Smallholders, cider clubs and home winemakers crush fruit faster than they can press it. They need a floor-standing basket fruit press, worked by hand by one adult. It is filled from a tub, pressed over a bucket, emptied as a standing cake and washed down for the next load.

It works in barns and yards, on floors that are roughly level. Juice is acid, so every surface that it touches must be fit for food and washable. Wet mash pushes sideways almost as hard as it is pressed, and the press must take this without lasting bend. Between seasons it is stored dry, and it is sold by mail in one carton.

The maker is a small regional metalwork firm. It has sheet, tube, bar and wire work, machining, welding and assembly in house. Suppliers nearby offer castings, mouldings, joinery, spinning, pressing, heat treatment, plating, coating and standard hardware.

| Need | Target or limit |
|---|---|
| Volume | 1,500 a year |
| Basket capacity | 35 litres or more |
| Thrust on the fruit | 8 kN or more, with at most 120 N from each hand |
| Pressure on the fruit at 8 kN | 0.09 MPa or more |
| Pressed without packing blocks | from a full basket down to 2 litres |
| Filling height | 900 mm at most |
| Height of the hands while pressing | 750 to 1,500 mm |
| Juice outlet | takes a 25 mm bore hose, or runs into a bucket 250 mm high and 280 mm across |
| Emptying | no tools, at most 100 N of hand force |
| Empty mass | 19 kg at most |
| Carton | 550 x 550 x 750 mm |
| Works cost | 120 euros at most, with 10,000 euros for tooling |

**Design reasoning**

**What the fruit does to the press**

1. **Basket size.** At 8 kN, 0.09 MPa allows a pressing plate up to 336 mm across. I take a 316 mm disc in a cage 328 mm inside and 455 mm high: 0.10 MPa and 38.4 litres. A 280 mm cage would press harder, but 35 litres would make it 568 mm high. Screw and handle would each grow by 113 mm, and the hands would start at about 1,540 mm, over the limit.

2. **Side load.** I treat wet mash as a fluid at 0.1 MPa. Two bands gird the cage, 110 and 335 mm above its foot. The lower one is worst off with a cake 335 mm deep: 0.1 × 164 × 335 × 0.744 = 4.1 kN of pull. Bands, hinges and latches are sized for that.

**Pushing 440 mm down without blocks**

3. **A fixed central screw.** An overhead screw needs a beam across the tray. Over a 500 mm span that beam sees 8 kN × 500 / 4 = 1,000 N m, and it stands in the way of filling. A screw rising from the tray closes the load on itself: fruit pushes the tray down, and the screw pulls its centre up. The legs carry only weight and hand torque.

4. **A long sleeve on the nut.** A 520 mm crossbar fixed at the nut would stop at the cage's rim and need blocks. Instead, a 40 x 2 mm sleeve, 462 mm long, follows the disc into the cage and swallows the screw. At the bottom the bar's underside is still 67 mm above the rim, so knuckles clear it. The disc stops on the boss, 15 mm above the floor.

5. **Thread.** Tr24 x 5 has a lead angle of 4.2 degrees. Oiled friction of 0.15 gives a friction angle near 9 degrees, so pressure stays when the hands let go. A small acetal washer, 35/25 mm, keeps the nut's rubbing radius near 15 mm. With friction of 0.2 at the washer, thread and washer take (2.5 + 3.0) mm × 8 kN = 44 N m. Hands centred 220 mm out supply that with 100 N each.

6. **Holding the screw.** Its M12 end is drawn down by a nut under the boss. The undercut carries 8,000 / 69 = 115 MPa. On a slippery thread a hard pull could make that 226, and soft 304 stainless steel yields near 190, so the screw is turned from cold-drawn 304 bar, ordered at 350 or more. That leaves out the nut's preload, whose torque must be set to keep the undercut under yield. It also leaves out a one-sided pull on a full basket: 240 N × 0.93 m / 573 mm³ = 390 MPa in the 18 mm relief, unless the fruit steadies the screw, so the bar must be stronger or thicker. A 6 mm cross pin takes the thread's torque, so the nut never has to keep the screw from turning. A bonded seal under the shoulder keeps juice in.

**A tray that carries 8 kN and still drains**

7. **Pan and ribs.** The tray is 2 mm S355, 488 mm across, with six 3 mm ribs welded below it to the boss. Each takes a sixth of the thrust. At the boss, where a clipped corner leaves 27 mm of depth, that is 1.33 kN × 89 mm / 365 mm³, about 325 MPa, without counting the sheet. At 9.6 kN, which 120 N a hand gives on an oiled thread, it is 390. S355 would yield there, so the ribs are S500MC, which holds 500. The disc uses six of the same plain ribs.

8. **Slope.** One leg mount is 8 mm longer and tips the tray 1.1 degrees. A floor that falls more than that the other way would stop the draining, so the outlet must face downhill. All three legs stay alike, so any leg fits anywhere. The outlet, a 25 mm tube, lies outside the cage and ends about 285 mm above the ground.

9. **Legs.** With fixed legs the press would be about 837 mm high even with the handle off, too tall for the carton. The 22 x 1.5 mm legs therefore slide over spigots, each held by one M6 screw. Their 11 degree splay sets the feet outside the tray's wall. Each leg ends in a foot plate, 50 mm across and 4 mm thick, which an M6 bolt or anchor holds to the floor, or to a board that the user stands on. On plain tube ends, 588 N × 0.3 × 0.257 m = 45 N m would turn the full press on a smooth floor, and less once juice has run off, while a hard pull gives 53. A one-sided pull would tip it at 588 N × 0.129 m / 1.32 m = 57 N. Bolted down, two hands pulling one way lift a foot with 240 N × 1.32 m / 0.43 m = 0.74 kN, and its plate sees at most 0.74 kN × 24 mm / 93 mm³ = 190 MPa against 235.

**Letting the cake go**

10. **Slats.** The cage is 26 beech slats, 16 mm thick. A perforated stainless drum would also drain, but planed strip suits the price better. The gaps widen from 3.3 to 3.9 mm outward, so whatever enters can pass. A bevel at the top leads the disc in.

11. **Two hinged halves.** The cage opens round the cake. A drop pin at the seam is cheapest. If the cake still pulls with 0.4 kN, though, both sides of the pin rub, and drawing it takes 2 × 0.4 × 0.3 = 0.24 kN. An over-centre lever with a wire loop slackens first, then frees.

12. **Bands, 28 x 5 mm S500MC.** The latch pulls 6.2 mm outside the band's middle. At the first bolt hole that gives 4.1 kN × 6.2 mm / 90 mm³ = 283 MPa, plus 38 direct: about 320, and 385 at 9.6 kN, against 500. In S355 the band's surface would yield near 8.9 kN, and a hard pull could leave a lasting set. A 4 mm band would reach about 455, and 546 at 9.6 kN. At the rear the left band forks round the right, so neither loses width.

13. **Latch.** Shut, the loop's pull passes 1.8 mm to the band's side of the pin, so tension holds the lever down. The loop is 6 mm 51CrV4 wire, hardened and tempered to yield at about 1,400 MPa. Its corners see an estimated 1,000 MPa or more at 8 kN, and 1,200 or more at 9.6 kN, where C45 would have no margin left. Wire of 6.5 mm, (6.5 / 6)⁴ = 1.4 times as stiff, would take the throw from 88 N to about 120 N. Its ends are bent 1.5 degrees further than they sit, which keeps the empty latch taut.

**Making 1,500 a year without large tools**

- Tray and disc: spun. A drawing tool for a 488 mm pan would consume the tooling limit. Spinning asks for one thickness and generous corners.
- Ribs, pads, feet, bands, levers: laser-cut; bands then rolled, levers folded and drilled after folding. The acetal washer is cut from sheet.
- Boss, hub, eyes, mounts, nut, screw: turned from bar.
- Legs, sleeve, crossbar, outlet: stock tube, sawn, the legs 11 degrees off square at the foot; all but the outlet are drilled too.
- Hooks: flat bar, milled. Loops: bent soft, then hardened and tempered.
- Slats: planed strip, drilled and bevelled on a router.
- Finish: food-grade powder coat after welding, instead of stainless steel, to hold the price. Threads, pin bores and the seal's seat are masked. Only screw and boss are stainless, as acid juice would attack bare steel on the thread and at the boss's masked end. The boss is welded in with 309L wire. The screw stays bare and is wiped with edible oil.
- Bought: 50 M6 carriage bolts and nuts, M6 screws, pins, seal, washer and lock nuts.

**Putting it together**

1. Weld and coat tray, legs with their feet, disc, handle and bands.
2. Fit the legs and their screws.
3. Lay the seal, pass the screw through, add the washer, drive the cross pin, and tighten the nut below.
4. Bolt thirteen slats to each pair of half bands. The slat under the hooks takes two button screws from inside.
5. Join the halves with two M6 x 70 screws.
6. Lay each loop in its lever, stake the slots, and drive the lever pin.
7. Stand the cage in the tray; add disc, thrust washer, handle and crossbar.

**Check against the brief**

- Volume: not shown. No process needs a large dedicated tool, but the hours of welding and machining for 1,500 a year have yet to be worked out.
- Capacity: met, 38.4 litres.
- Thrust: met only when oiled and with the feet bolted down, 8 kN from 100 N a hand. Missed dry: with friction of 0.25 at thread and washer, 120 N a hand gives about 7 kN. The buyer must say whether oiled and bolted down will do, and 8 kN must be shown again with the stainless screw, its new nut and a shorter crossbar.
- Pressure: met, 0.10 MPa.
- Without blocks: met, 1.3 litres left. On a full basket the nut starts with only about 3.5 turns on the screw; full thrust there would put 13.5 MPa on the flanks.
- Filling height: met, 780 mm.
- Hand height: met, about 850 to 1,320 mm.
- Outlet: met, 25 mm tube, 285 mm up; the 280 mm bucket goes between legs at least 338 mm apart.
- Emptying: no tools, met. Latch force is an estimated 57 to 88 N, to be tested. The cage weighs about 8.4 kg (5.0 beech, 2.5 bands, 0.9 fittings), so lifting it off takes 82 N before any drag from the cake; to be tested.
- Mass: missed, an estimated 19.4 kg. The feet, 5 mm bands and long screw and sleeve cost the last 0.4 kg: will the buyer take that?
- Carton: met, 488 x 488 x 646 mm with the legs and bar packed in the cage.
- Cost: not costed, and nor is the tooling. Spinning, stock tube, coated steel, beech and shared ribs serve it; the stainless screw and boss and the stronger steels add to it.
- Side load: bands and ribs stay under yield at 9.6 kN, and the loops do by estimate; to be tested. At the upper bolts of a full cage, the slats see about 0.1 × 40 × 120² / 2 / 970 = 30 MPa. That is under half of what breaks wet beech, but a test must show whether they spring back. Missed at 120 N a hand: hinges, hooks, levers and pins have yet to be worked out for 9.6 kN, and a slippery thread gives over 15 kN, which puts about 626 MPa on a band and 633 on a rib, where both hold 500, and an estimated 1,950 or more on a loop that yields at about 1,400.
- Food contact and washing: to be tested, above all on the bare beech. Screw and boss are stainless, but the nut's bare thread depends on washing and oiling after use. Missed there, as acid juice attacks bare steel: a food-safe nut that doesn't seize on the screw must be found by trial, and fixed in the sleeve without welding if it isn't steel. Missed too at the eyes' masked bores and the left bands' tapped holes, which are bare steel that juice runs over: they must be packed with food-grade grease at assembly.

Trade-offs, with what they leave open:

- Nothing limits the torque. With an oiled thread, 120 N a hand gives 53 N m and 53 / 5.5 = 9.6 kN. With friction of 0.1 at thread and washer, 53 N m would even give 53 / (1.9 + 1.5), over 15 kN, and leave a lasting set in bands, ribs and loops. So the crossbar must be cut to a length that keeps 120 N a hand between 8 and 9.6 kN on the screw and its new nut, however well they are oiled. No length does that if the torque for each kN can fall from 5.5 to 3.4 N m, which is 1.6 times, as 9.6 / 8 allows only 1.2. Either the new nut keeps its friction that steady, or the press must be sized for 44 / 3.4 = 12.9 kN.
- The feet hold only when bolted down. Loose, the press turns and tips almost as easily as on plain tube ends, so the manual puts the bolting before the first load. If the buyer refuses bolting, the stand must be made wider and heavier.
- The latch has no adjuster, so hooks are welded in a jig to 0.2 mm. Their side welds have only a 1.5 mm land and the least margin in the latch.
- As the coats wear, the empty latch loses most of its tension, and juice reaches the steel of hook and loop. Both need a tougher food-safe finish, still to be found.
- The crossbar beds slightly into the sleeve's holes.
- The outlet sits 15 degrees off the lowest line, so a film of juice stays behind.

The model below has neither the new nut nor the shorter crossbar yet. Next:

1. Find the nut and the finish for hook and loop by trial, cut the crossbar to suit the nut, settle the screw's bar and preload, work out hinges, hooks, levers and pins for 9.6 kN, and test the press.
2. Get the buyer's two answers.
3. Cost the press and its tooling, and work out the hours for a year's volume.

Release waits for all three.

design.py (build123d, millimetres) builds the pieces and their assembly, and ends with product, the parts list, where each made piece names the folder of its shop programs. Its other words: bodies: what moves as one, the first standing still; joins: how the copies of a body hold; joints: a tree, each at 0 in the pose drawn; after: joints that move first; holds_by: the pair that keeps a setting, or hand, or load; loose: taken away before the rest moves; stops: copies that meet at the end of a range; followers: pushed along until they touch; order: each copy with the way it comes from, and how far; show: about six seconds of the product at work; comes_out: pulls right out; pushed: stays until it is moved on; carries: the load of its use; yearly: how many are made in a year; spec: the ratings, loads, sizes and flows of such a product; turn: leaves its place by turning.

FILE: design.py
"""Basket fruit press, 39 litres: a latched cage of slats in a tray on three legs, with a T-handle nut on a fixed screw."""
from math import acos, atan2, cos, degrees, hypot, radians, sin, tan

from build123d import *


# Rated thrust: 8 kN from 50 N m or less, which puts 0.1 MPa on the fruit. Wet mash passes that on to the slats:
# the lower band pulls up to 4.1 kN (with a cake 335 deep), and bands, hinges and latches are sized for that.
# Bands and ribs also stay under yield at 9.6 kN, from a hard pull on an oiled thread.

SHEET, PLATE, HEAVY = 2, 3, 4  # thicknesses of the flat stock

# Tray: heights count from the top of its floor, and azimuths from +x
TRAY_R, TRAY_H = 242, 33
TRAY_FLOOR_R, TRAY_SLOPE_H, TRAY_BEND = 225, 22, 8
OUTLET_R, OUTLET_D, OUTLET_WALL, OUTLET_L = 204, 25, 1.5, 30  # behind the cage, over the bucket
OUTLET_HOLE = OUTLET_D - 2 * OUTLET_WALL
BOSS_D, BOSS_H, BOSS_BORE = 40, 33, 16.2
SEAT_D, SEAT_H = 32, 15  # the boss rises through the floor, and its masked end is the seal's seat
TRAY_HOLE = SEAT_D + 0.5
BOSS_L = BOSS_H + SHEET + SEAT_H
RIB_L, RIB_H, RIB_TIP, RIB_CLIP = 128, 32, 11, 5

# Legs: lengths run along the leg
LEG_D, LEG_WALL, LEG_L = 22, 1.5, 290
LEG_EXTRA = 8  # one mount is longer and tips the tray toward the outlet, so that any leg fits anywhere
LEG_R, SPLAY = 208, 11
LEG_AZ = [195 + 120 * k for k in range(3)]  # the long mount first
OUTLET_AZ = 30  # on the low side
PAD_W, PAD_ARC = 32, 28  # a curved pad, so many degrees long, spreads each leg's moment into the tray
MOUNT_L, SPIGOT_L = 24, 40  # the leg slides over the mount's spigot, up to its shoulder
SPIGOT_D = LEG_D - 2 * LEG_WALL - 0.5
LEG_SCREW_AT = SPIGOT_L / 2  # a screw on the inner side draws the leg tight on the spigot
FOOT_D, FOOT_AT, ANCHOR_AT = 50, 10, 24  # a round plate, set outward from the leg's axis to make room for a bolt into floor or board
M6, M6_CORE, M6_HOLE = 6, 5, 6.5

# Cage: its angles count from the seam at the latches
SLATS, CAGE_R = 26, 180
SLAT_W, SLAT_H = 39.5, 455
SLAT_LAND, SLAT_CROWN = 8, 1.1  # the strip comes planed with a slight crown, so that the band lies on it under the nut
SLAT_T, SLAT_INNER_W = 16, 36.5  # the gaps widen outward, so that they don't clog
SLAT_BEVEL = 8  # inside, at the top: it leads the disc in and centres the cage
SUNK_D, SUNK = 17, 4  # the bolts' cup heads are sunk, so that the disc passes
SEAM_AZ = -59
SLAT_STEP = 360 / SLATS
SLAT_ANGLES = [(k + 0.5) * SLAT_STEP for k in range(SLATS)]  # the right half first
BAND_W, BAND_Z = 28, (110, 335)
BAND_T = 5
BAND_IN = hypot(CAGE_R, SLAT_LAND / 2)
BAND_OUT = BAND_IN + BAND_T
BAND_LAP = 2  # degrees: the right bands end this far past the seam, and the left ones butt against them
EYE_D, HINGE_BORE = 12, 6.4  # the plain shanks of the M6 joining screws are the hinge pins, in double shear
HINGE_R = BAND_IN + EYE_D / 2 + 0.5
FORK_GAP, OUTER_EYE_L = BAND_W + 1, BAND_W / 2  # a left band forks round the right one, so that neither loses width
HINGE_L = FORK_GAP + 2 * OUTER_EYE_L
BAND_END = 180 - degrees(acos((BAND_OUT**2 + HINGE_R**2 - (EYE_D / 2)**2) / (2 * BAND_OUT * HINGE_R)))  # where a band butts on its eyes
FORK_FROM, NOTCH_FROM = BAND_END - 10, BAND_END - 0.3

# Latch: the lever's origin is on its pin, with y toward its tail and x away from the cage
LEVER_L, LEVER_W, LEVER_BACK = 80, 25, 13.5
LEVER_NOSE, LEVER_WEB, LEVER_TIP, LEVER_ARCH = 5.2, 7, 10, (-1, 20)
LEVER_TURN = 12  # degrees
LEVER_BEND = 1.5 * SHEET
LEVER_NECK = LEVER_BACK - SHEET - LEVER_BEND  # the flange widens from the nose to the bend, to carry the hand's moment past the loop's slot
THROW = 10.5  # pin to loop: shut, the loop pulls 1.8 mm past dead centre
PIN_D, PIN_L, PIN_HOLE = 5, 26, 5.2  # tight in the eye, free in the lever
PIVOT_EYE_D, PIVOT_EYE_L = 11, LEVER_W - 2 * SHEET - 1
PIVOT_R = BAND_OUT + PIVOT_EYE_D / 2
WIRE, LOOP_HOLE = 6, 6.4
PIN_PLAY = (PIN_HOLE - PIN_D) / 2
LOOP_THROW = THROW - PIN_PLAY - (LOOP_HOLE - WIRE) / 2  # the hook is set with the play in pin holes and slots taken up, as the taut loop has it
SLOT_TURN, SLOT_MOUTH = 25, 5  # the loop goes into two slots that slant away from its pull, and their mouths are staked
LOOP_L, LOOP_W, LOOP_BEND, LOOP_GAP = 25, 37, 6, 1  # on the wire's centre line
LOOP_PLAY = 0.3  # between bare loop and bare hook: the coats fill it
LOOP_FREE = 1.5  # degrees: the loop's ends are bent so much further than they sit, and hold the shut latch taut
HOOK_L, HOOK_H, HOOK_WALL = 22, 10, 5  # the hook's origin is in the middle of its sole, with x outward and y toward the seam
HOOK_FLOOR, HOOK_MOUTH, HOOK_DEPTH = 1.5, 6.5, 4.5  # the loop must back out by that depth before it can leave the hook
HOOK_BEVEL = 4  # on the corner toward the seam: room for the lifted lever's neck
HOOK_WIRE = Vector(BAND_OUT + HOOK_FLOOR + HOOK_MOUTH / 2, HOOK_L / 2 - HOOK_WALL - LOOP_PLAY - WIRE / 2)


def loop_ends(lever):
    """With the lever lifted so many degrees: the loop's bar in the lever, and its ends at the hook's height."""
    pin = Vector(PIVOT_R, 0) + Vector(0, LOOP_THROW).rotate(Axis.Z, LEVER_TURN - lever)
    angle = degrees(acos((pin.length**2 + HOOK_WIRE.length**2 - LOOP_L**2) / (2 * pin.length * HOOK_WIRE.length)))
    return pin, pin.normalized().rotate(Axis.Z, -angle) * HOOK_WIRE.length


def loop_turn(lever):
    pin, bar = loop_ends(lever)
    return degrees(atan2(bar.X - pin.X, pin.Y - bar.Y))


LOOP_PIN, LOOP_END = loop_ends(0)
HOOK_ANGLE = -LOOP_END.get_angle(HOOK_WIRE)

# Screw and drive nut: Tr24 x 5, right hand, ISO 2904
TR_D, LEAD, TR_DEPTH, TR_ROOT, TR_FLANK = 24, 5, 2.75, 1.8, 15
TR_CORE, NUT_BORE = TR_D - 2 * TR_DEPTH, TR_D - LEAD
SCREW_TOP, THREAD_FROM = 500, 30  # from the shoulder: the nut takes the disc from the cage's rim down to the boss
RELIEF_D, RELIEF_L, LEAD_IN = 18, 10, 3
STUD_D, STUD_PITCH, STUD_L, UNDERCUT_D, UNDERCUT_L = 12, 1.75, 23, 9.4, 3.5  # M12
SEAL_T, WASHER_T = 1.5, 3
SHANK_D, SHANK_L = 16, SEAL_T + BOSS_L - 0.5
KEY_D, KEY_HOLE, KEY_UP, KEY_AZ = 6, 6.4, 12, 45  # a cross pin keys the shank in the boss, between two ribs, and leaves the clamping to the nut
KEY_DOWN = SEAL_T + BOSS_L - KEY_UP
NUT_D, NUT_BODY, NECK_L = 40, 52, 8
NUT_THREAD_L, NUT_RECESS, NUT_MOUTH = 40, 26, 25  # the mouth is countersunk, to find the screw
NUT_L = NUT_BODY + NECK_L
NUT_Z = 49 * LEAD  # the nut's lower end, from the screw's shoulder
CHAMFER = 1

# Disc: it is laid on the fruit, loose over the screw, and its rim points down so that its top sheds the juice
DISC_R, DISC_RIM, DISC_BEND, DISC_HOLE = 158, 12, 4, 26
HUB_D, HUB_BORE, HUB_H = 36, 25, 33  # the hub keeps the nut above the fruit
THRUST_D, THRUST_T = 35, 3  # small, so that it takes little of the torque
DISC_RIBS = 6
DISC_STACK = SHEET + HUB_H + THRUST_T

# Handle
SLEEVE_D, SLEEVE_WALL, SLEEVE_L = 40, 2, 462
NECK_D = SLEEVE_D - 2 * SLEEVE_WALL - 0.4
BAR_D, BAR_WALL, BAR_L, BAR_AZ = 20, 2, 520, 7
BAR_DOWN, BAR_HOLE = 35, 21  # the bar lies loose in the sleeve
EDGE = 0.5  # the ends of sleeve and bar are chamfered for the hands
HANG_HOLE, HANG_AT = 6, 16  # to hang the bar up by

UP = (Align.CENTER, Align.CENTER, Align.MIN)
DOWN = (Align.CENTER, Align.CENTER, Align.MAX)
TRAY_LINE = [(TRAY_HOLE / 2, 0), (TRAY_FLOOR_R, 0), (TRAY_R, TRAY_SLOPE_H), (TRAY_R, TRAY_H)]
DISC_LINE = [(DISC_HOLE / 2, 0), (DISC_R - SHEET, 0), (DISC_R - SHEET, DISC_RIM)]
SLAT_SIDE = [(SLAT_T / 2, SLAT_LAND / 2), (SLAT_T / 2 - SLAT_CROWN, SLAT_W / 2), (-SLAT_T / 2, SLAT_INNER_W / 2)]
SLAT_SECTION = SLAT_SIDE + [(x, -y) for x, y in reversed(SLAT_SIDE)]
RIB_OUTLINE = [(RIB_CLIP, 0), (RIB_L, 0), (RIB_L, RIB_TIP), (0, RIB_H), (0, RIB_CLIP)]
PAD_FROM = LEG_R - BOSS_D / 2 - PAD_W / 2
LEG_RIB_L = LEG_R - BOSS_D / 2 - LEG_D / 2 / cos(radians(SPLAY))
LEG_RIB_OUTLINE = [(RIB_CLIP, 0), (PAD_FROM, 0), (PAD_FROM, HEAVY), (LEG_RIB_L, HEAVY),
                   (LEG_RIB_L + RIB_TIP * tan(radians(SPLAY)), HEAVY + RIB_TIP), (0, RIB_H), (0, RIB_CLIP)]


def radial(angle, r, z=0):
    """A place on the cage, with z pointing outward and x upward."""
    return Rot(0, 0, angle) * Pos(r, 0, z) * Rot(0, 90, 0) * Rot(0, 0, 180)


def spun_pan(inside, bend):
    with BuildPart() as pan:
        with BuildSketch(Plane.XZ):
            with BuildLine():
                FilletPolyline(*inside, radius=bend)
                offset(amount=SHEET, side=Side.RIGHT)
            make_face()
        revolve(axis=Axis.Z)
    return pan.part


def ring(outside, bore, length):
    with BuildPart() as body:
        Cylinder(outside / 2, length, align=UP)
        Hole(bore / 2)
    return body.part


def make_tray():
    with BuildPart() as tray:
        add(spun_pan(TRAY_LINE, TRAY_BEND))
        with Locations((OUTLET_R, 0)):
            Hole(OUTLET_HOLE / 2)
    return tray.part


def make_outlet():
    return ring(OUTLET_D, OUTLET_HOLE, OUTLET_L)


def make_boss():
    """Takes the screw's pull under the tray, and seats the screw on bare steel above the floor."""
    with BuildPart() as boss:
        Cylinder(BOSS_D / 2, BOSS_H, align=UP)
        Cylinder(SEAT_D / 2, BOSS_L, align=UP)
        chamfer(boss.edges().sort_by(Axis.Z)[-1], CHAMFER)
        Hole(BOSS_BORE / 2)
        with Locations(Plane.YZ * Pos(0, KEY_UP)):
            Hole(KEY_HOLE / 2)
    return boss.part


def make_rib(outline=RIB_OUTLINE):
    with BuildPart() as rib:
        with BuildSketch():
            Polygon(*outline, align=None)
        extrude(amount=PLATE / 2, both=True)
    return rib.part


def make_leg_rib():
    return make_rib(LEG_RIB_OUTLINE)


def strip(r, width, height, start, end):
    """A flat section, standing on this radius, swept round z from one angle to another."""
    with BuildPart() as arc:
        with BuildSketch(Plane.XZ.rotated((0, 0, start))):
            with Locations((r + width / 2, 0)):
                Rectangle(width, height)
        revolve(axis=Axis.Z, revolution_arc=end - start)
    return arc.part


def make_leg_pad():
    return strip(LEG_R - PAD_W / 2, PAD_W, HEAVY, -PAD_ARC / 2, PAD_ARC / 2)


def make_leg_mount(length=MOUNT_L):
    with BuildPart() as mount:
        Cylinder(LEG_D / 2, 2 * length)
        split(bisect_by=Plane.XY.rotated((0, SPLAY, 0)), keep=Keep.BOTTOM)
        with BuildSketch(Plane.XY.offset(-length)):
            Circle(SPIGOT_D / 2)
        extrude(amount=-SPIGOT_L)
        chamfer(mount.edges().sort_by(Axis.Z)[0], CHAMFER)
        with Locations(Plane.YZ * Pos(0, -length - LEG_SCREW_AT)):
            Hole(M6 / 2)
    return mount.part


def make_long_mount():
    return make_leg_mount(MOUNT_L + LEG_EXTRA)


def make_leg():
    with BuildPart() as leg:
        Cylinder(LEG_D / 2, 2 * LEG_L)
        Hole(LEG_D / 2 - LEG_WALL)
        split(bisect_by=Plane.XY.rotated((0, SPLAY, 0)), keep=Keep.TOP)
        with Locations(radial(180, LEG_D / 2, LEG_L - LEG_SCREW_AT)):
            Hole(M6_HOLE / 2, LEG_D / 2)
    return leg.part


def make_foot():
    """Welded under the leg, parallel to the tray; the hole inside the tube drains it."""
    with BuildPart() as foot:
        with Locations((FOOT_AT, 0)):
            Cylinder(FOOT_D / 2, HEAVY, align=DOWN)
        with Locations((0, 0), (ANCHOR_AT, 0)):
            Hole(M6_HOLE / 2)
    return foot.part


def thread_groove(root_r, outward):
    """One turn of the trapezoidal groove, from z = 0."""
    depth = TR_DEPTH + 0.5
    mouth_r, mouth = root_r + outward * depth, TR_ROOT / 2 + depth * tan(radians(TR_FLANK))
    with BuildPart() as groove:
        with BuildLine():
            Helix(LEAD, LEAD, root_r)
        with BuildSketch(Plane.XZ):
            Polygon((root_r, -TR_ROOT / 2), (mouth_r, -mouth), (mouth_r, mouth), (root_r, TR_ROOT / 2), align=None)
        sweep(is_frenet=True)
    return groove.part


def make_screw():
    tip, neck, relief = -SHANK_L - STUD_L, -SHANK_L - UNDERCUT_L, THREAD_FROM - RELIEF_L
    with BuildPart() as screw:
        with BuildSketch(Plane.XZ):
            Polygon((0, tip), (STUD_D / 2 - CHAMFER, tip), (STUD_D / 2, tip + CHAMFER), (STUD_D / 2, neck), (UNDERCUT_D / 2, neck),
                    (UNDERCUT_D / 2, -SHANK_L), (SHANK_D / 2, -SHANK_L), (SHANK_D / 2, 0), (TR_D / 2, 0), (TR_D / 2, relief),
                    (RELIEF_D / 2, relief), (RELIEF_D / 2, THREAD_FROM), (TR_D / 2, THREAD_FROM), (TR_D / 2, SCREW_TOP - LEAD_IN),
                    (TR_D / 2 - LEAD_IN, SCREW_TOP), (0, SCREW_TOP), align=None)
        revolve(axis=Axis.Z)
        with Locations(Plane.YZ * Pos(0, -KEY_DOWN)):
            Hole(KEY_D / 2)
        with Locations(*[(0, 0, z) for z in range(THREAD_FROM - LEAD, SCREW_TOP + LEAD, LEAD)]):
            add(thread_groove(TR_CORE / 2, 1), mode=Mode.SUBTRACT)
    return screw.part


def make_drive_nut():
    """The sleeve is welded on its neck, and its lower face pushes the thrust washer."""
    with BuildPart() as nut:
        with BuildSketch(Plane.XZ):
            Polygon((NUT_MOUTH / 2, 0), (NUT_D / 2 - CHAMFER, 0), (NUT_D / 2, CHAMFER), (NUT_D / 2, NUT_BODY), (NECK_D / 2, NUT_BODY),
                    (NECK_D / 2, NUT_L - CHAMFER), (NECK_D / 2 - CHAMFER, NUT_L), (NUT_RECESS / 2, NUT_L), (NUT_RECESS / 2, NUT_THREAD_L),
                    (NUT_BORE / 2, NUT_THREAD_L), (NUT_BORE / 2, (NUT_MOUTH - NUT_BORE) / 2), align=None)
        revolve(axis=Axis.Z)
        with Locations(*[(0, 0, z - LEAD / 2) for z in range(-LEAD, NUT_THREAD_L + 2 * LEAD, LEAD)]):
            add(thread_groove(NUT_BORE / 2 + TR_DEPTH, -1), mode=Mode.SUBTRACT)
    return nut.part


def make_sleeve():
    with BuildPart() as sleeve:
        Cylinder(SLEEVE_D / 2, SLEEVE_L, align=UP)
        chamfer(sleeve.edges().filter_by(GeomType.CIRCLE), EDGE)
        Hole(SLEEVE_D / 2 - SLEEVE_WALL)
        with Locations(Plane.YZ * Pos(0, SLEEVE_L - BAR_DOWN)):
            Hole(BAR_HOLE / 2)
    return sleeve.part


def make_crossbar():
    with BuildPart() as bar:
        Cylinder(BAR_D / 2, BAR_L)
        Hole(BAR_D / 2 - BAR_WALL)
        chamfer(bar.edges().filter_by(GeomType.CIRCLE), EDGE)
        with Locations(Plane.XZ * Pos(0, BAR_L / 2 - HANG_AT)):
            Hole(HANG_HOLE / 2)
    return bar.part


def make_disc():
    return spun_pan(DISC_LINE, DISC_BEND)


def make_hub():
    return ring(HUB_D, HUB_BORE, HUB_H)


def make_thrust_washer():
    return ring(THRUST_D, HUB_BORE, THRUST_T)


def make_slat():
    with BuildPart() as slat:
        with BuildSketch():
            Polygon(*SLAT_SECTION, align=None)
        extrude(amount=SLAT_H)
        with Locations(Pos(-SLAT_T / 2, 0, SLAT_H) * Rot(0, 45, 0)):
            Box(SLAT_BEVEL / cos(radians(45)), 2 * SLAT_W, 2 * SLAT_T, mode=Mode.SUBTRACT)
        with Locations(*[radial(180, SLAT_T / 2, z) for z in BAND_Z]):
            CounterBoreHole(M6_HOLE / 2, SUNK_D / 2, SUNK)
    return slat.part


def make_right_band():
    """Half a hoop, from the latch round to the hinge."""
    with BuildPart() as band:
        add(strip(BAND_IN, BAND_T, BAND_W, -BAND_LAP, BAND_END))
        with Locations(*[radial(a, BAND_OUT) for a in SLAT_ANGLES[:SLATS // 2]]):
            Hole(M6_HOLE / 2, 2 * BAND_T)
    return band.part


def make_left_band():
    """The other half, which is fitted upside down. Its first hole lies under the hook, and is tapped M6."""
    with BuildPart() as band:
        add(strip(BAND_IN, BAND_T, BAND_W, BAND_LAP, FORK_FROM))
        add(strip(BAND_IN, BAND_T, HINGE_L, FORK_FROM, BAND_END))
        add(strip(BAND_IN - BAND_T, 3 * BAND_T, FORK_GAP, NOTCH_FROM, 180), mode=Mode.SUBTRACT)
        with Locations(*[radial(a, BAND_OUT) for a in SLAT_ANGLES[1:SLATS // 2]]):
            Hole(M6_HOLE / 2, 2 * BAND_T)
        with Locations(radial(SLAT_ANGLES[0], BAND_OUT)):
            Hole(M6 / 2, 2 * BAND_T)
    return band.part


def make_middle_eye():
    return ring(EYE_D, HINGE_BORE, BAND_W)


def make_outer_eye():
    return ring(EYE_D, HINGE_BORE, OUTER_EYE_L)


def make_pivot_eye():
    return ring(PIVOT_EYE_D, PIN_D, PIVOT_EYE_L)


def make_hook():
    """Solid, and welded along both sides on the end of a left band; it holds the loop close to the band."""
    seat = HOOK_L / 2 - HOOK_WALL
    with BuildPart() as hook:
        with BuildSketch() as side:
            Rectangle(HOOK_H, HOOK_L, align=(Align.MIN, Align.CENTER))
            chamfer(side.vertices().sort_by_distance((HOOK_H, HOOK_L / 2))[0], HOOK_BEVEL)
            with Locations((HOOK_FLOOR, seat)):
                RectangleRounded(HOOK_MOUTH, HOOK_L, WIRE / 2, align=(Align.MIN, Align.MAX), mode=Mode.SUBTRACT)
            with Locations((HOOK_FLOOR, seat - HOOK_DEPTH)):
                Rectangle(HOOK_H, HOOK_L, align=(Align.MIN, Align.MAX), mode=Mode.SUBTRACT)
        extrude(amount=LEVER_W / 2, both=True)
    return hook.part

def lever_side(mouth):
    """The lever's flange: round at the pin, slotted for the loop, with a toe that stops on the band, and cut away for a finger at the tail."""
    toe = Vector(BAND_OUT, 0) - Vector(PIVOT_R, 0).rotate(Axis.Z, -LEVER_TURN)
    with BuildSketch() as side:
        Polygon((LEVER_NOSE, 0), (LEVER_NECK, LEVER_WEB), (LEVER_BACK, LEVER_WEB), (LEVER_BACK, LEVER_L), (LEVER_BACK - LEVER_TIP, LEVER_L),
                (toe.X, toe.Y), LEVER_ARCH, (-LEVER_NOSE, 0), align=None)
        fillet(side.vertices().sort_by_distance((LEVER_NECK, LEVER_WEB))[0], SHEET / 2)
        Circle(LEVER_NOSE)
        with Locations((0, THROW)):
            Circle(LOOP_HOLE / 2, mode=Mode.SUBTRACT)
            Rectangle(THROW, mouth, rotation=-SLOT_TURN, align=(Align.MAX, Align.CENTER), mode=Mode.SUBTRACT)
    return side.sketch


def make_lever(mouth=SLOT_MOUTH):
    with BuildPart() as lever:
        with BuildSketch(Plane.XZ):
            with Locations((LEVER_BACK, 0)):
                RectangleRounded(LEVER_W, LEVER_W, LEVER_BEND + SHEET, align=(Align.MAX, Align.CENTER))
            with Locations((LEVER_BACK - SHEET, 0)):
                RectangleRounded(LEVER_W, LEVER_W - 2 * SHEET, LEVER_BEND, align=(Align.MAX, Align.CENTER), mode=Mode.SUBTRACT)
        extrude(amount=LEVER_L, both=True)
        extrude(lever_side(mouth), amount=LEVER_W, both=True, mode=Mode.INTERSECT)
        Hole(PIN_HOLE / 2)
    return lever.part


def make_loop():
    """One wire, hardened and tempered, whose ends meet in the hook and lie flat in it under load."""
    side = [(0, -LOOP_L, LOOP_GAP / 2), (0, -LOOP_L, LOOP_W / 2), (0, 0, LOOP_W / 2)]
    with BuildPart() as loop:
        with BuildLine() as path:
            FilletPolyline(*side, *[(x, y, -z) for x, y, z in reversed(side)], radius=LOOP_BEND)
        with BuildSketch(Plane(side[0])):
            Circle(WIRE / 2)
        sweep(path=path.line)
    return loop.part


# Bought parts
def make_slat_bolt():  # DIN 603 M6 x 25; the corners of its square neck bite into the slat, and are left out
    with BuildPart() as bolt:
        with BuildSketch(Plane.XZ):
            with BuildLine():
                Polyline((0, 3.5), (0, -25), (2.4, -25), (3, -24.4), (3, -7), (2.675, -7), (2.675, 0), (8, 0))
                TangentArc((0, 3.5), (8, 0), tangent=(1, 0))
            make_face()
        revolve(axis=Axis.Z)
        with BuildSketch():
            Rectangle(6, 6)
            Circle(M6_HOLE / 2, mode=Mode.INTERSECT)
        extrude(amount=-4)
    return bolt.part


def make_button_screw():  # ISO 7380 M6 x 16
    with BuildPart() as screw:
        with BuildSketch(Plane.XZ):
            with BuildLine():
                Polyline((2.1, 3.3), (0, 3.3), (0, -16), (2.4, -16), (3, -15.4), (3, 0), (5.25, 0), (5.25, 0.5))
                ThreePointArc((5.25, 0.5), (4, 2.1), (2.1, 3.3))
            make_face()
        revolve(axis=Axis.Z)
        with BuildSketch(Plane.XY.offset(3.3)):
            RegularPolygon(2, 6, major_radius=False)
        extrude(amount=-2.1, mode=Mode.SUBTRACT)
    return screw.part


def hexagon(flats, height):
    with BuildPart() as head:
        Cylinder(flats * 0.58, height, align=UP)
        chamfer(head.edges().filter_by(GeomType.CIRCLE), flats * 0.06, flats * 0.06)
        with BuildSketch():
            RegularPolygon(flats / 2, 6, major_radius=False)
        extrude(amount=height, mode=Mode.INTERSECT)
    return head.part

def make_nut(d, flats, height, collar=0):  # ISO 4032, or ISO 7040 with a collar
    with BuildPart() as nut:
        add(hexagon(flats, height))
        if collar:
            Cylinder(flats * 0.47, height + collar, align=UP)
        Hole(d / 2)
    return nut.part


def make_joining_screw():  # ISO 4762 M6 x 70
    with BuildPart() as screw:
        Cylinder(5, 6, align=UP)
        Cylinder(3, 70, align=DOWN)
        with BuildSketch(Plane.XY.offset(6)):
            RegularPolygon(2.5, 6, major_radius=False)
        extrude(amount=-3.3, mode=Mode.SUBTRACT)
    return screw.part


def make_lever_pin():  # ISO 8742; the grooves in its middle third are left out
    with BuildPart() as pin:
        Cylinder(PIN_D / 2, PIN_L)
        chamfer(pin.edges().filter_by(GeomType.CIRCLE), 0.5)
    return pin.part


def make_cross_pin():  # ISO 8752, 6 x 40
    with BuildPart() as pin:
        Cylinder(KEY_D / 2, BOSS_D)
        chamfer(pin.edges().filter_by(GeomType.CIRCLE), 1.2, 0.6)
        Hole(KEY_D / 2 - 1.2)
        Box(0.7, KEY_D, BOSS_D, align=(Align.CENTER, Align.MAX, Align.CENTER), mode=Mode.SUBTRACT)
    return pin.part


def make_washer():  # ISO 7093 M12
    return ring(37, 13, WASHER_T)


def make_seal_ring():  # bonded seal M16
    return ring(24, 19.3, SEAL_T)


def make_seal_lip():
    with BuildPart() as lip:
        with BuildSketch(Plane.XZ):
            Polygon((8.35, 0.45), (8.7, -0.22), (9, -0.22), (9.65, 0), (9.65, SEAL_T), (9, SEAL_T + 0.22), (8.7, SEAL_T + 0.22), (8.35, 1.05), align=None)
        revolve(axis=Axis.Z)
    return lip.part


# Places. PRESS is the middle of the tray's floor, which the long mount tips by LEAN degrees.
FOOT = Vector(LEG_R + FOOT_AT, 0, -SHEET - 2 * HEAVY) + Vector(0, 0, -MOUNT_L - LEG_L).rotate(Axis.Y, -SPLAY)  # the middle of the sole under a short mount's leg
LEAN = degrees(atan2(LEG_EXTRA * cos(radians(SPLAY)), 1.5 * FOOT.X + LEG_EXTRA * sin(radians(SPLAY))))
TRAY_Z = (FOOT.X + FOOT_D) / 2 * sin(radians(LEAN)) - FOOT.Z * cos(radians(LEAN))  # each foot stands on the low side of its rim
PRESS = Pos(0, 0, TRAY_Z) * Rot(0, 0, LEG_AZ[0]) * Rot(0, -LEAN, 0) * Rot(0, 0, -LEG_AZ[0])
UNDER = PRESS * Pos(0, 0, -SHEET)
OUTLET = UNDER * Rot(0, 0, OUTLET_AZ) * Pos(OUTLET_R, 0, -OUTLET_L)
MOUNTS = [UNDER * Rot(0, 0, a) * Pos(LEG_R, 0, -HEAVY) * Rot(0, -SPLAY, 0) for a in LEG_AZ]
LEGS = [place * Pos(0, 0, -MOUNT_L - extra - LEG_L) for place, extra in zip(MOUNTS, (LEG_EXTRA, 0, 0))]
FEET = [place * Rot(0, SPLAY, 0) for place in LEGS]
BOSS = UNDER * Pos(0, 0, -BOSS_H) * Rot(0, 0, KEY_AZ)
CAGE = PRESS * Rot(0, 0, SEAM_AZ)
BANDS = [CAGE * Pos(0, 0, z) for z in BAND_Z]
HINGES = [band * Pos(-HINGE_R, 0) for band in BANDS]
LEVERS = [band * Pos(PIVOT_R, 0) * Rot(0, 0, LEVER_TURN) for band in BANDS]
LOOPS = [band * Pos(LOOP_PIN) * Rot(0, 0, loop_turn(0)) for band in BANDS]
SCREW = BOSS * Pos(0, 0, BOSS_L + SEAL_T)
NUT = SCREW * Pos(0, 0, NUT_Z)
HUB = BOSS * Pos(0, 0, BOSS_L + SHEET)  # in the empty press the disc lies on the boss
SLEEVE = NUT * Pos(0, 0, NUT_BODY) * Rot(0, 0, BAR_AZ - KEY_AZ)
BAR = SLEEVE * Pos(0, 0, SLEEVE_L - BAR_DOWN) * Rot(0, 90, 0)

if __name__ == "__main__":
    rib, leg_rib, pad, mount, leg, foot = make_rib(), make_leg_rib(), make_leg_pad(), make_leg_mount(), make_leg(), make_foot()
    slat, right_band, left_band, middle_eye, outer_eye = make_slat(), make_right_band(), make_left_band(), make_middle_eye(), make_outer_eye()
    pivot_eye, hook, lever, loop, lever_pin = make_pivot_eye(), make_hook(), make_lever(), make_loop(), make_lever_pin()
    slat_bolt, button_screw, joining_screw = make_slat_bolt(), make_button_screw(), make_joining_screw()
    nut, lock_nut = make_nut(M6, 10, 5.2), make_nut(M6, 10, 5.2, 1.8)
    heads = [radial(a, CAGE_R - SLAT_T + SUNK) * Rot(180, 0, 0) for a in SLAT_ANGLES]
    assembly = Compound(children=[
        PRESS * Rot(0, 0, OUTLET_AZ) * make_tray(),  # Tray
        OUTLET * make_outlet(),  # Outlet
        BOSS * make_boss(),  # Boss
        *[UNDER * Rot(0, 0, a) * Pos(BOSS_D / 2, 0) * Rot(-90, 0, 0) * leg_rib for a in LEG_AZ],  # Leg rib
        *[UNDER * Rot(0, 0, a + 180) * Pos(BOSS_D / 2, 0) * Rot(-90, 0, 0) * rib for a in LEG_AZ],  # Rib
        *[UNDER * Rot(0, 0, a) * Pos(0, 0, -HEAVY / 2) * pad for a in LEG_AZ],  # Leg pad
        MOUNTS[0] * make_long_mount(),  # Long mount
        *[place * mount for place in MOUNTS[1:]],  # Leg mount
        *[place * leg for place in LEGS],  # Leg
        *[place * foot for place in FEET],  # Foot
        *[place * radial(180, LEG_D / 2, LEG_L - LEG_SCREW_AT) * button_screw for place in LEGS],  # Button screw
        BOSS * Pos(0, 0, BOSS_L) * make_seal_ring(),  # Seal ring
        BOSS * Pos(0, 0, BOSS_L) * make_seal_lip(),  # Seal lip
        SCREW * make_screw(),  # Screw
        BOSS * radial(0, 0, KEY_UP) * make_cross_pin(),  # Cross pin
        BOSS * Pos(0, 0, -WASHER_T) * make_washer(),  # Washer
        BOSS * Pos(0, 0, -WASHER_T) * Rot(180, 0, 0) * make_nut(STUD_D, 18, 10.8, 3.6),  # Retaining nut
        *[CAGE * Rot(0, 0, a) * Pos(CAGE_R - SLAT_T / 2, 0) * slat for a in SLAT_ANGLES],  # Slat
        *[place * right_band for place in BANDS],  # Right band
        *[place * Rot(180, 0, 0) * left_band for place in BANDS],  # Left band
        *[place * head * slat_bolt for head in heads[:-1] for place in BANDS],  # Slat bolt
        *[place * radial(a, BAND_OUT) * nut for a in SLAT_ANGLES[:-1] for place in BANDS],  # Slat nut
        *[place * heads[-1] * button_screw for place in BANDS],  # Button screw
        *[place * Pos(0, 0, -BAND_W / 2) * middle_eye for place in HINGES],  # Middle eye
        *[place * Pos(0, 0, z) * outer_eye for z in (FORK_GAP / 2, -HINGE_L / 2) for place in HINGES],  # Outer eye
        *[place * Pos(0, 0, HINGE_L / 2) * joining_screw for place in HINGES],  # Joining screw
        *[place * Pos(0, 0, -HINGE_L / 2) * Rot(180, 0, 90) * lock_nut for place in HINGES],  # Lock nut
        *[place * Rot(0, 0, HOOK_ANGLE) * Pos(BAND_OUT, 0) * hook for place in BANDS],  # Hook
        *[place * Pos(0, 0, -PIVOT_EYE_L / 2) * pivot_eye for place in LEVERS],  # Pivot eye
        *[place * lever_pin for place in LEVERS],  # Lever pin
        *[place * Pos(0, -PIN_PLAY) * lever for place in LEVERS],  # Lever
        *[place * loop for place in LOOPS],  # Loop
        NUT * make_drive_nut(),  # Drive nut
        SLEEVE * make_sleeve(),  # Sleeve
        BAR * make_crossbar(),  # Crossbar
        HUB * Pos(0, 0, -SHEET) * Rot(180, 0, 0) * make_disc(),  # Disc
        HUB * make_hub(),  # Hub
        *[HUB * Rot(0, 0, k * 360 / DISC_RIBS) * Pos(HUB_D / 2, 0) * Rot(90, 0, 0) * rib for k in range(DISC_RIBS)],  # Rib
        HUB * Pos(0, 0, HUB_H) * make_thrust_washer(),  # Thrust washer
    ])


def at(place, x=0, y=0, z=0):
    return list((place * Pos(x, y, z)).position)


def way(place, *direction):
    return list((place * Pos(*direction)).position - place.position)


def copies(name, first, last):
    return [f"{name}-{k}" for k in range(first, last + 1)]


def put(names, place, direction, travel, **more):
    return {"put": names, "from": way(place, *direction), "travel": travel, **more}


def made(name, material, finish="#f4703c paint", **more):
    return {name: {"folder": name.lower().replace(" ", "_"), "material": material, "finish": finish, **more}}


def thread(d, pitch, start, end, male=False):
    return [{"male": male, "d": d, "pitch": pitch, "from": list(start), "to": list(end)}]


def mount_thread(length):
    return thread(M6, 1, *[(side * SPIGOT_D / 2, 0, -length - LEG_SCREW_AT) for side in (-1, 1)])


def bolted(k):
    """Slat k takes two bolts from inside and two nuts outside."""
    place = CAGE * Rot(0, 0, SLAT_ANGLES[k - 1])
    return [put(copies("Slat bolt", 2 * k - 1, 2 * k), place, INWARD, 35), put(copies("Slat nut", 2 * k - 1, 2 * k), place, X, 15)]


def latches(lever, link):
    return {f"{level} {joint}": angle for _, level in LEVELS for joint, angle in (("latch", lever), ("link", link))}


X, Y, Z, INWARD, BELOW = (1, 0, 0), (0, 1, 0), (0, 0, 1), (-1, 0, 0), (0, 0, -1)
S235, S355, S500, HALF = "mild steel S235", "structural steel S355", "structural steel S500MC", SLATS // 2
STAINLESS = {"material": "stainless steel 304", "finish": "stainless steel"}
DEGREES_A_MM = 360 / LEAD
DOWN_STROKE = SEAL_T + NUT_Z - DISC_STACK  # until the disc lands on the boss
UP_STROKE = SCREW_TOP - NUT_Z  # until the nut leaves the screw
LEVER_OPEN, LOOP_OPEN, CAGE_OPEN = 114, 148, 151  # until the lever meets the hook, the loop the lever, and the rear slat bolts each other
CAGE_SPREAD = 12  # as far as the tray's wall lets it open
CAGE_LIFT = TRAY_H + 5  # clear of the tray's rim; with the handle off, it lifts right out
UNHOOK, LOOP_CLEAR = 105, 130  # lever and loop, to free the hook
BAR_OUT = (BAR_L + SLEEVE_D) / 2  # either way, until it leaves the sleeve
TRAY_RIBS = copies("Leg rib", 1, 3) + copies("Rib", 1, 3)
LEVELS = ((1, "lower"), (2, "upper"))
MOUNT_NAMES = ["Long mount-1", "Leg mount-1", "Leg mount-2"]

product = {
    "name": "Basket fruit press",
    "yearly": 1500,
    "pieces": {
        # The paint is a powder coat fit for food; the screw is cold-drawn and bare, and kept wiped with edible oil
        **made("Tray", S355), **made("Outlet", S235), **made("Boss", "stainless steel 304"), **made("Rib", S500), **made("Leg rib", S500), **made("Leg pad", S355),
        **made("Leg mount", S235, threads=mount_thread(MOUNT_L)), **made("Long mount", S235, threads=mount_thread(MOUNT_L + LEG_EXTRA)), **made("Leg", S235), **made("Foot", S235),
        **made("Screw", "stainless steel 304", "stainless steel", threads=thread(STUD_D, STUD_PITCH, (0, 0, -SHANK_L - STUD_L), (0, 0, -SHANK_L - UNDERCUT_L), male=True)),
        **made("Slat", "beech", "#e9e1d2 beech"),
        **made("Right band", S500), **made("Left band", S500), **made("Middle eye", S235), **made("Outer eye", S235), **made("Pivot eye", S235),
        **made("Hook", S355), **made("Lever", S355, set=True), **made("Loop", "spring steel 51CrV4"),
        **made("Drive nut", S355), **made("Sleeve", S355), **made("Crossbar", S235),
        **made("Disc", S355), **made("Hub", S235), **made("Thrust washer", "acetal (POM)", "white plastic"),
        "Slat bolt": {"bought": "carriage bolt M6 x 25, DIN 603, class A2-70, stainless", **STAINLESS, "grams": 7.8,
                      "threads": thread(M6, 1, (0, 0, -25), (0, 0, -7), male=True)},
        "Slat nut": {"bought": "ISO4032 M6", **STAINLESS},
        "Button screw": {"bought": "ISO7380 M6x16", **STAINLESS},
        "Joining screw": {"bought": "ISO4762 M6x70", **STAINLESS},
        "Lock nut": {"bought": "ISO7040 M6", **STAINLESS},
        "Lever pin": {"bought": f"grooved pin {PIN_D} x {PIN_L}, centre grooves, ISO 8742, stainless", **STAINLESS, "grams": 4},
        "Cross pin": {"bought": "spring pin ISO 8752 6 x 40, stainless", "material": "stainless spring steel 301", "finish": "stainless steel", "grams": 5.3},
        "Retaining nut": {"bought": "ISO7040 M12"},
        "Washer": {"bought": "large or penny washer ISO7093 M12, 37 x 3, zinc steel", "material": "mild steel", "finish": "zinc steel", "grams": 22},
        "Seal ring": {"bought": "bonded seal M16, 16.7 x 24 x 1.5, stainless, food-grade EPDM", **STAINLESS, "grams": 1.9},
        "Seal lip": {"bought": "bonded seal M16, 16.7 x 24 x 1.5, stainless, food-grade EPDM", "material": "rubber EPDM", "finish": "black", "grams": 0.14},
    },
    "bodies": {
        "stand": ["Tray-1"],
        "left half": copies("Slat", HALF + 1, SLATS) + copies("Slat bolt", SLATS + 1, 2 * SLATS - 2) + copies("Slat nut", SLATS + 1, 2 * SLATS - 2)
        + copies("Button screw", 4, 5) + copies("Outer eye", 1, 4)
        + [f"{name}-{k}" for name in ("Left band", "Hook", "Joining screw", "Lock nut") for k in (1, 2)],
        "right half": copies("Slat", 1, HALF) + copies("Slat bolt", 1, SLATS) + copies("Slat nut", 1, SLATS)
        + [f"{name}-{k}" for name in ("Right band", "Middle eye", "Pivot eye", "Lever pin") for k in (1, 2)],
        **{f"{level} {name.lower()}": [f"{name}-{k}"] for name in ("Lever", "Loop") for k, level in LEVELS},
        "handle": ["Drive nut-1", "Sleeve-1"],
        "crossbar": ["Crossbar-1"],
        "disc": ["Disc-1", "Hub-1", "Thrust washer-1"] + copies("Rib", 4, 3 + DISC_RIBS),  # the washer lies loose on the hub
    },
    "joins": [
        # MIG fillets; those round outlet, pads, hub and both sides of the boss are unbroken, to keep the juice out
        *[[name, "Tray-1", "weld"] for name in ["Boss-1", "Outlet-1"] + copies("Leg pad", 1, 3) + TRAY_RIBS],
        *[[name, "Boss-1", "weld"] for name in TRAY_RIBS],
        *[[f"Foot-{k}", f"Leg-{k}", "weld"] for k in (1, 2, 3)],
        *[[a, b, "weld"] for k, mount in enumerate(MOUNT_NAMES, 1)
          for a, b in ((mount, f"Leg pad-{k}"), (f"Leg rib-{k}", f"Leg pad-{k}"), (f"Leg rib-{k}", mount))],
        *[[name, other, "weld"] for name in copies("Rib", 4, 3 + DISC_RIBS) for other in ("Disc-1", "Hub-1")],
        ["Hub-1", "Disc-1", "weld"],
        # MIG butt and flare welds; a jig sets hook and pivot eye from their bands' ends
        ["Sleeve-1", "Drive nut-1", "weld"],
        *[[f"{eye}-{k}", f"Right band-{k}", "weld"] for k in (1, 2) for eye in ("Middle eye", "Pivot eye")],
        *[[name, f"Left band-{k}", "weld"] for k in (1, 2) for name in (f"Hook-{k}", f"Outer eye-{k}", f"Outer eye-{k + 2}")],
        *[[f"Lever pin-{k}", f"Pivot eye-{k}", "press"] for k in (1, 2)],  # driven from the nearer end of the cage, with a pin punch
        ["Cross pin-1", "Screw-1", "press"],
    ],
    "joints": [
        {"name": "press", "type": "screw", "on": "stand", "moves": "handle", "at": at(NUT), "axis": way(PRESS, *Z), "pitch": LEAD,
         "range": [-DOWN_STROKE * DEGREES_A_MM, UP_STROKE * DEGREES_A_MM], "comes_out": True},
        # The fruit carries the disc and keeps it from turning; with the handle off, it lifts out by hand
        {"name": "disc", "type": "slide", "on": "stand", "moves": "disc", "at": at(HUB), "axis": way(PRESS, *Z),
         "range": [0, DOWN_STROKE + UP_STROKE], "after": {"press": UP_STROKE * DEGREES_A_MM}, "comes_out": True, "holds_by": "load"},
        {"name": "bar", "type": "turn-slide", "on": "handle", "moves": "crossbar", "at": at(BAR), "axis": way(BAR, *Z), "range": [-BAR_OUT, BAR_OUT], "comes_out": True},
        *[{"name": f"{level} latch", "type": "hinge", "on": "right half", "moves": f"{level} lever", "at": at(LEVERS[k - 1]), "axis": way(PRESS, *BELOW),
           "range": [0, LEVER_OPEN], "holds_by": [f"Loop-{k}", f"Hook-{k}"]} for k, level in LEVELS],  # by the loop's pull, past dead centre
        *[{"name": f"{level} link", "type": "hinge", "on": f"{level} lever", "moves": f"{level} loop", "at": at(LOOPS[k - 1]), "axis": way(PRESS, *Z),
           "range": [0, LOOP_OPEN]} for k, level in LEVELS],
        # The cage stands loose in the tray. It stays there while the screw presses, and is lifted off before it opens wide
        {"name": "lift", "type": "slide", "on": "stand", "moves": "left half", "at": at(CAGE), "axis": way(PRESS, *Z), "range": [0, CAGE_LIFT], "loose": True},
        {"name": "cage", "type": "hinge", "on": "left half", "moves": "right half", "at": at(HINGES[0]), "axis": way(PRESS, *Z), "range": [0, CAGE_OPEN],
         "after": {**latches(UNHOOK, LOOP_CLEAR), "lift": CAGE_LIFT}, "holds_by": ["Loop-1", "Hook-1"]},  # the upper latch holds it too
    ],
    "followers": [
        {"joint": "disc", "between": ["Thrust washer-1", "Drive nut-1"], "pushed": True},
        # The hook only guides the loop; the user's finger lays it in and lifts it out
        *[{"joint": f"{level} link", "between": [f"Loop-{k}", f"Hook-{k}"], "pushed": True} for k, level in LEVELS],
    ],
    "stops": [
        {"joint": "press", "at": -DOWN_STROKE * DEGREES_A_MM, "between": ["Disc-1", "Boss-1"]},
        {"joint": "disc", "at": 0, "between": ["Disc-1", "Boss-1"]},
        *[{"joint": f"{level} latch", "at": angle, "between": [f"Lever-{k}", f"{stop}-{k}"]}
          for k, level in LEVELS for angle, stop in ((0, "Right band"), (LEVER_OPEN, "Hook"))],
        {"joint": "lift", "at": 0, "between": [f"Slat-{SLATS}", "Tray-1"]},
        {"joint": "cage", "at": 0, "between": ["Right band-1", "Left band-1"]},
        {"joint": "cage", "at": CAGE_OPEN, "between": [f"Slat bolt-{SLATS - 1}", f"Slat bolt-{SLATS + 1}"]},
    ],

    "order": [  # each weldment goes off to be coated before anything else is put on
        {"put": ["Tray-1"]},
        put(["Boss-1", "Outlet-1"] + copies("Leg pad", 1, 3), PRESS, BELOW, 20),
        put(MOUNT_NAMES, PRESS, BELOW, 20),
        put(TRAY_RIBS, PRESS, BELOW, 90),
        *[step for k, leg in enumerate(LEGS, 1) for step in (
            {"group": f"leg {k}", "steps": [{"put": [f"Leg-{k}"]}, put([f"Foot-{k}"], leg, BELOW, 20)]},
            put([f"@leg {k}"], leg, BELOW, SPIGOT_L + 5), put([f"Button screw-{k}"], leg, INWARD, 20))],
        put(["Seal ring-1", "Seal lip-1"], PRESS, Z, 40),
        put(["Screw-1"], PRESS, Z, 100),
        put(["Washer-1"], PRESS, BELOW, 30),
        put(["Cross pin-1"], BOSS, X, BOSS_D + 5),
        put(["Retaining nut-1"], PRESS, BELOW, 30),
        {"group": "right half", "steps": [
            {"put": copies("Right band", 1, 2)},
            put(copies("Middle eye", 1, 2), CAGE, INWARD, 20),
            put(copies("Pivot eye", 1, 2), CAGE, X, 20),
            put(copies("Slat", 1, HALF), CAGE, Z, SLAT_H),
            *[step for k in range(1, HALF + 1) for step in bolted(k)]]},
        {"group": "cage", "steps": [
            {"put": copies("Left band", 1, 2)},
            put(copies("Outer eye", 1, 4), CAGE, INWARD, 20),
            put(copies("Hook", 1, 2), CAGE, X, 20),
            put(copies("Slat", HALF + 1, SLATS), CAGE, Z, SLAT_H),
            put(copies("Button screw", 4, 5), CAGE * Rot(0, 0, SLAT_ANGLES[-1]), INWARD, 25),
            *[step for k in range(HALF + 1, SLATS) for step in bolted(k)],
            put(["@right half"], CAGE, Y, 40),
            put(copies("Joining screw", 1, 2), CAGE, Z, 75),
            put(copies("Lock nut", 1, 2), CAGE, BELOW, 20),
            *[step for (k, level), end in zip(LEVELS, (BELOW, Z)) for step in (
                {"group": f"{level} latch", "steps": [{"put": [f"Loop-{k}"]}, put([f"Lever-{k}"], LEVERS[k - 1] * Rot(0, 0, -SLOT_TURN), X, 15)]},
                {"put": [f"@{level} latch"], "turn": {"at": at(LOOPS[k - 1], 0, -LOOP_L), "axis": way(PRESS, *BELOW), "angle": 110},
                 "path": [way(CAGE * Rot(0, 0, HOOK_ANGLE), 0, -8, 0), way(CAGE, 30, 0, 0)]},
                put([f"Lever pin-{k}"], CAGE, end, 35))]]},  # driven with the lever lifted and the loop swung out
        put(["@cage"], PRESS, Z, SEAT_H + SCREW_TOP + 10),
        {"group": "disc", "steps": [{"put": ["Disc-1"]}, put(["Hub-1"], PRESS, Z, 30), put(copies("Rib", 4, 3 + DISC_RIBS), PRESS, Z, 40)]},
        *[put([name], PRESS, Z, SCREW_TOP + 10) for name in ("@disc", "Thrust washer-1")],
        {"group": "handle", "steps": [{"put": ["Drive nut-1"]}, put(["Sleeve-1"], PRESS, Z, 20)]},
        put(["@handle"], PRESS, Z, UP_STROKE + LEAD, lead=LEAD, at=at(NUT)),
        put(["Crossbar-1"], BAR, Z, BAR_L / 2 + SLEEVE_D),
    ],
    "carries": [{"on": ["Tray-1"], "newtons": 400}],  # a cage full of fruit
    "spec": {
        "work": [{"drive": "press", "by": "arm", "out": "press", "travel": 300, "newtons": 8000}],
        "loads": [{"joint": "press", "newton_metres": 50}, {"on": "Drive nut-1", "newtons": 8000, "way": way(PRESS, *Z), "at": at(NUT)}],
        "size": [None, None, 1100],
    },
    "show": [
        {"move": {"disc": DOWN_STROKE}, "seconds": 0.5},  # the cage is filled, and the disc lies on the fruit
        *[{"move": {"press": -down * DEGREES_A_MM}, "seconds": seconds, "steady": True}
          for down, seconds in ((DOWN_STROKE - 8 * LEAD, 3.2), (DOWN_STROKE - 12 * LEAD, 0.5))],  # press, and slacken before the latches are thrown
        *[{"move": latches(a, a + loop_turn(a) - loop_turn(0)), "seconds": 0.3, "steady": True} for a in (35, 70, UNHOOK)],
        {"move": latches(UNHOOK, LOOP_CLEAR), "seconds": 0.4},
        {"move": {"cage": CAGE_SPREAD}, "seconds": 1},
    ],
}
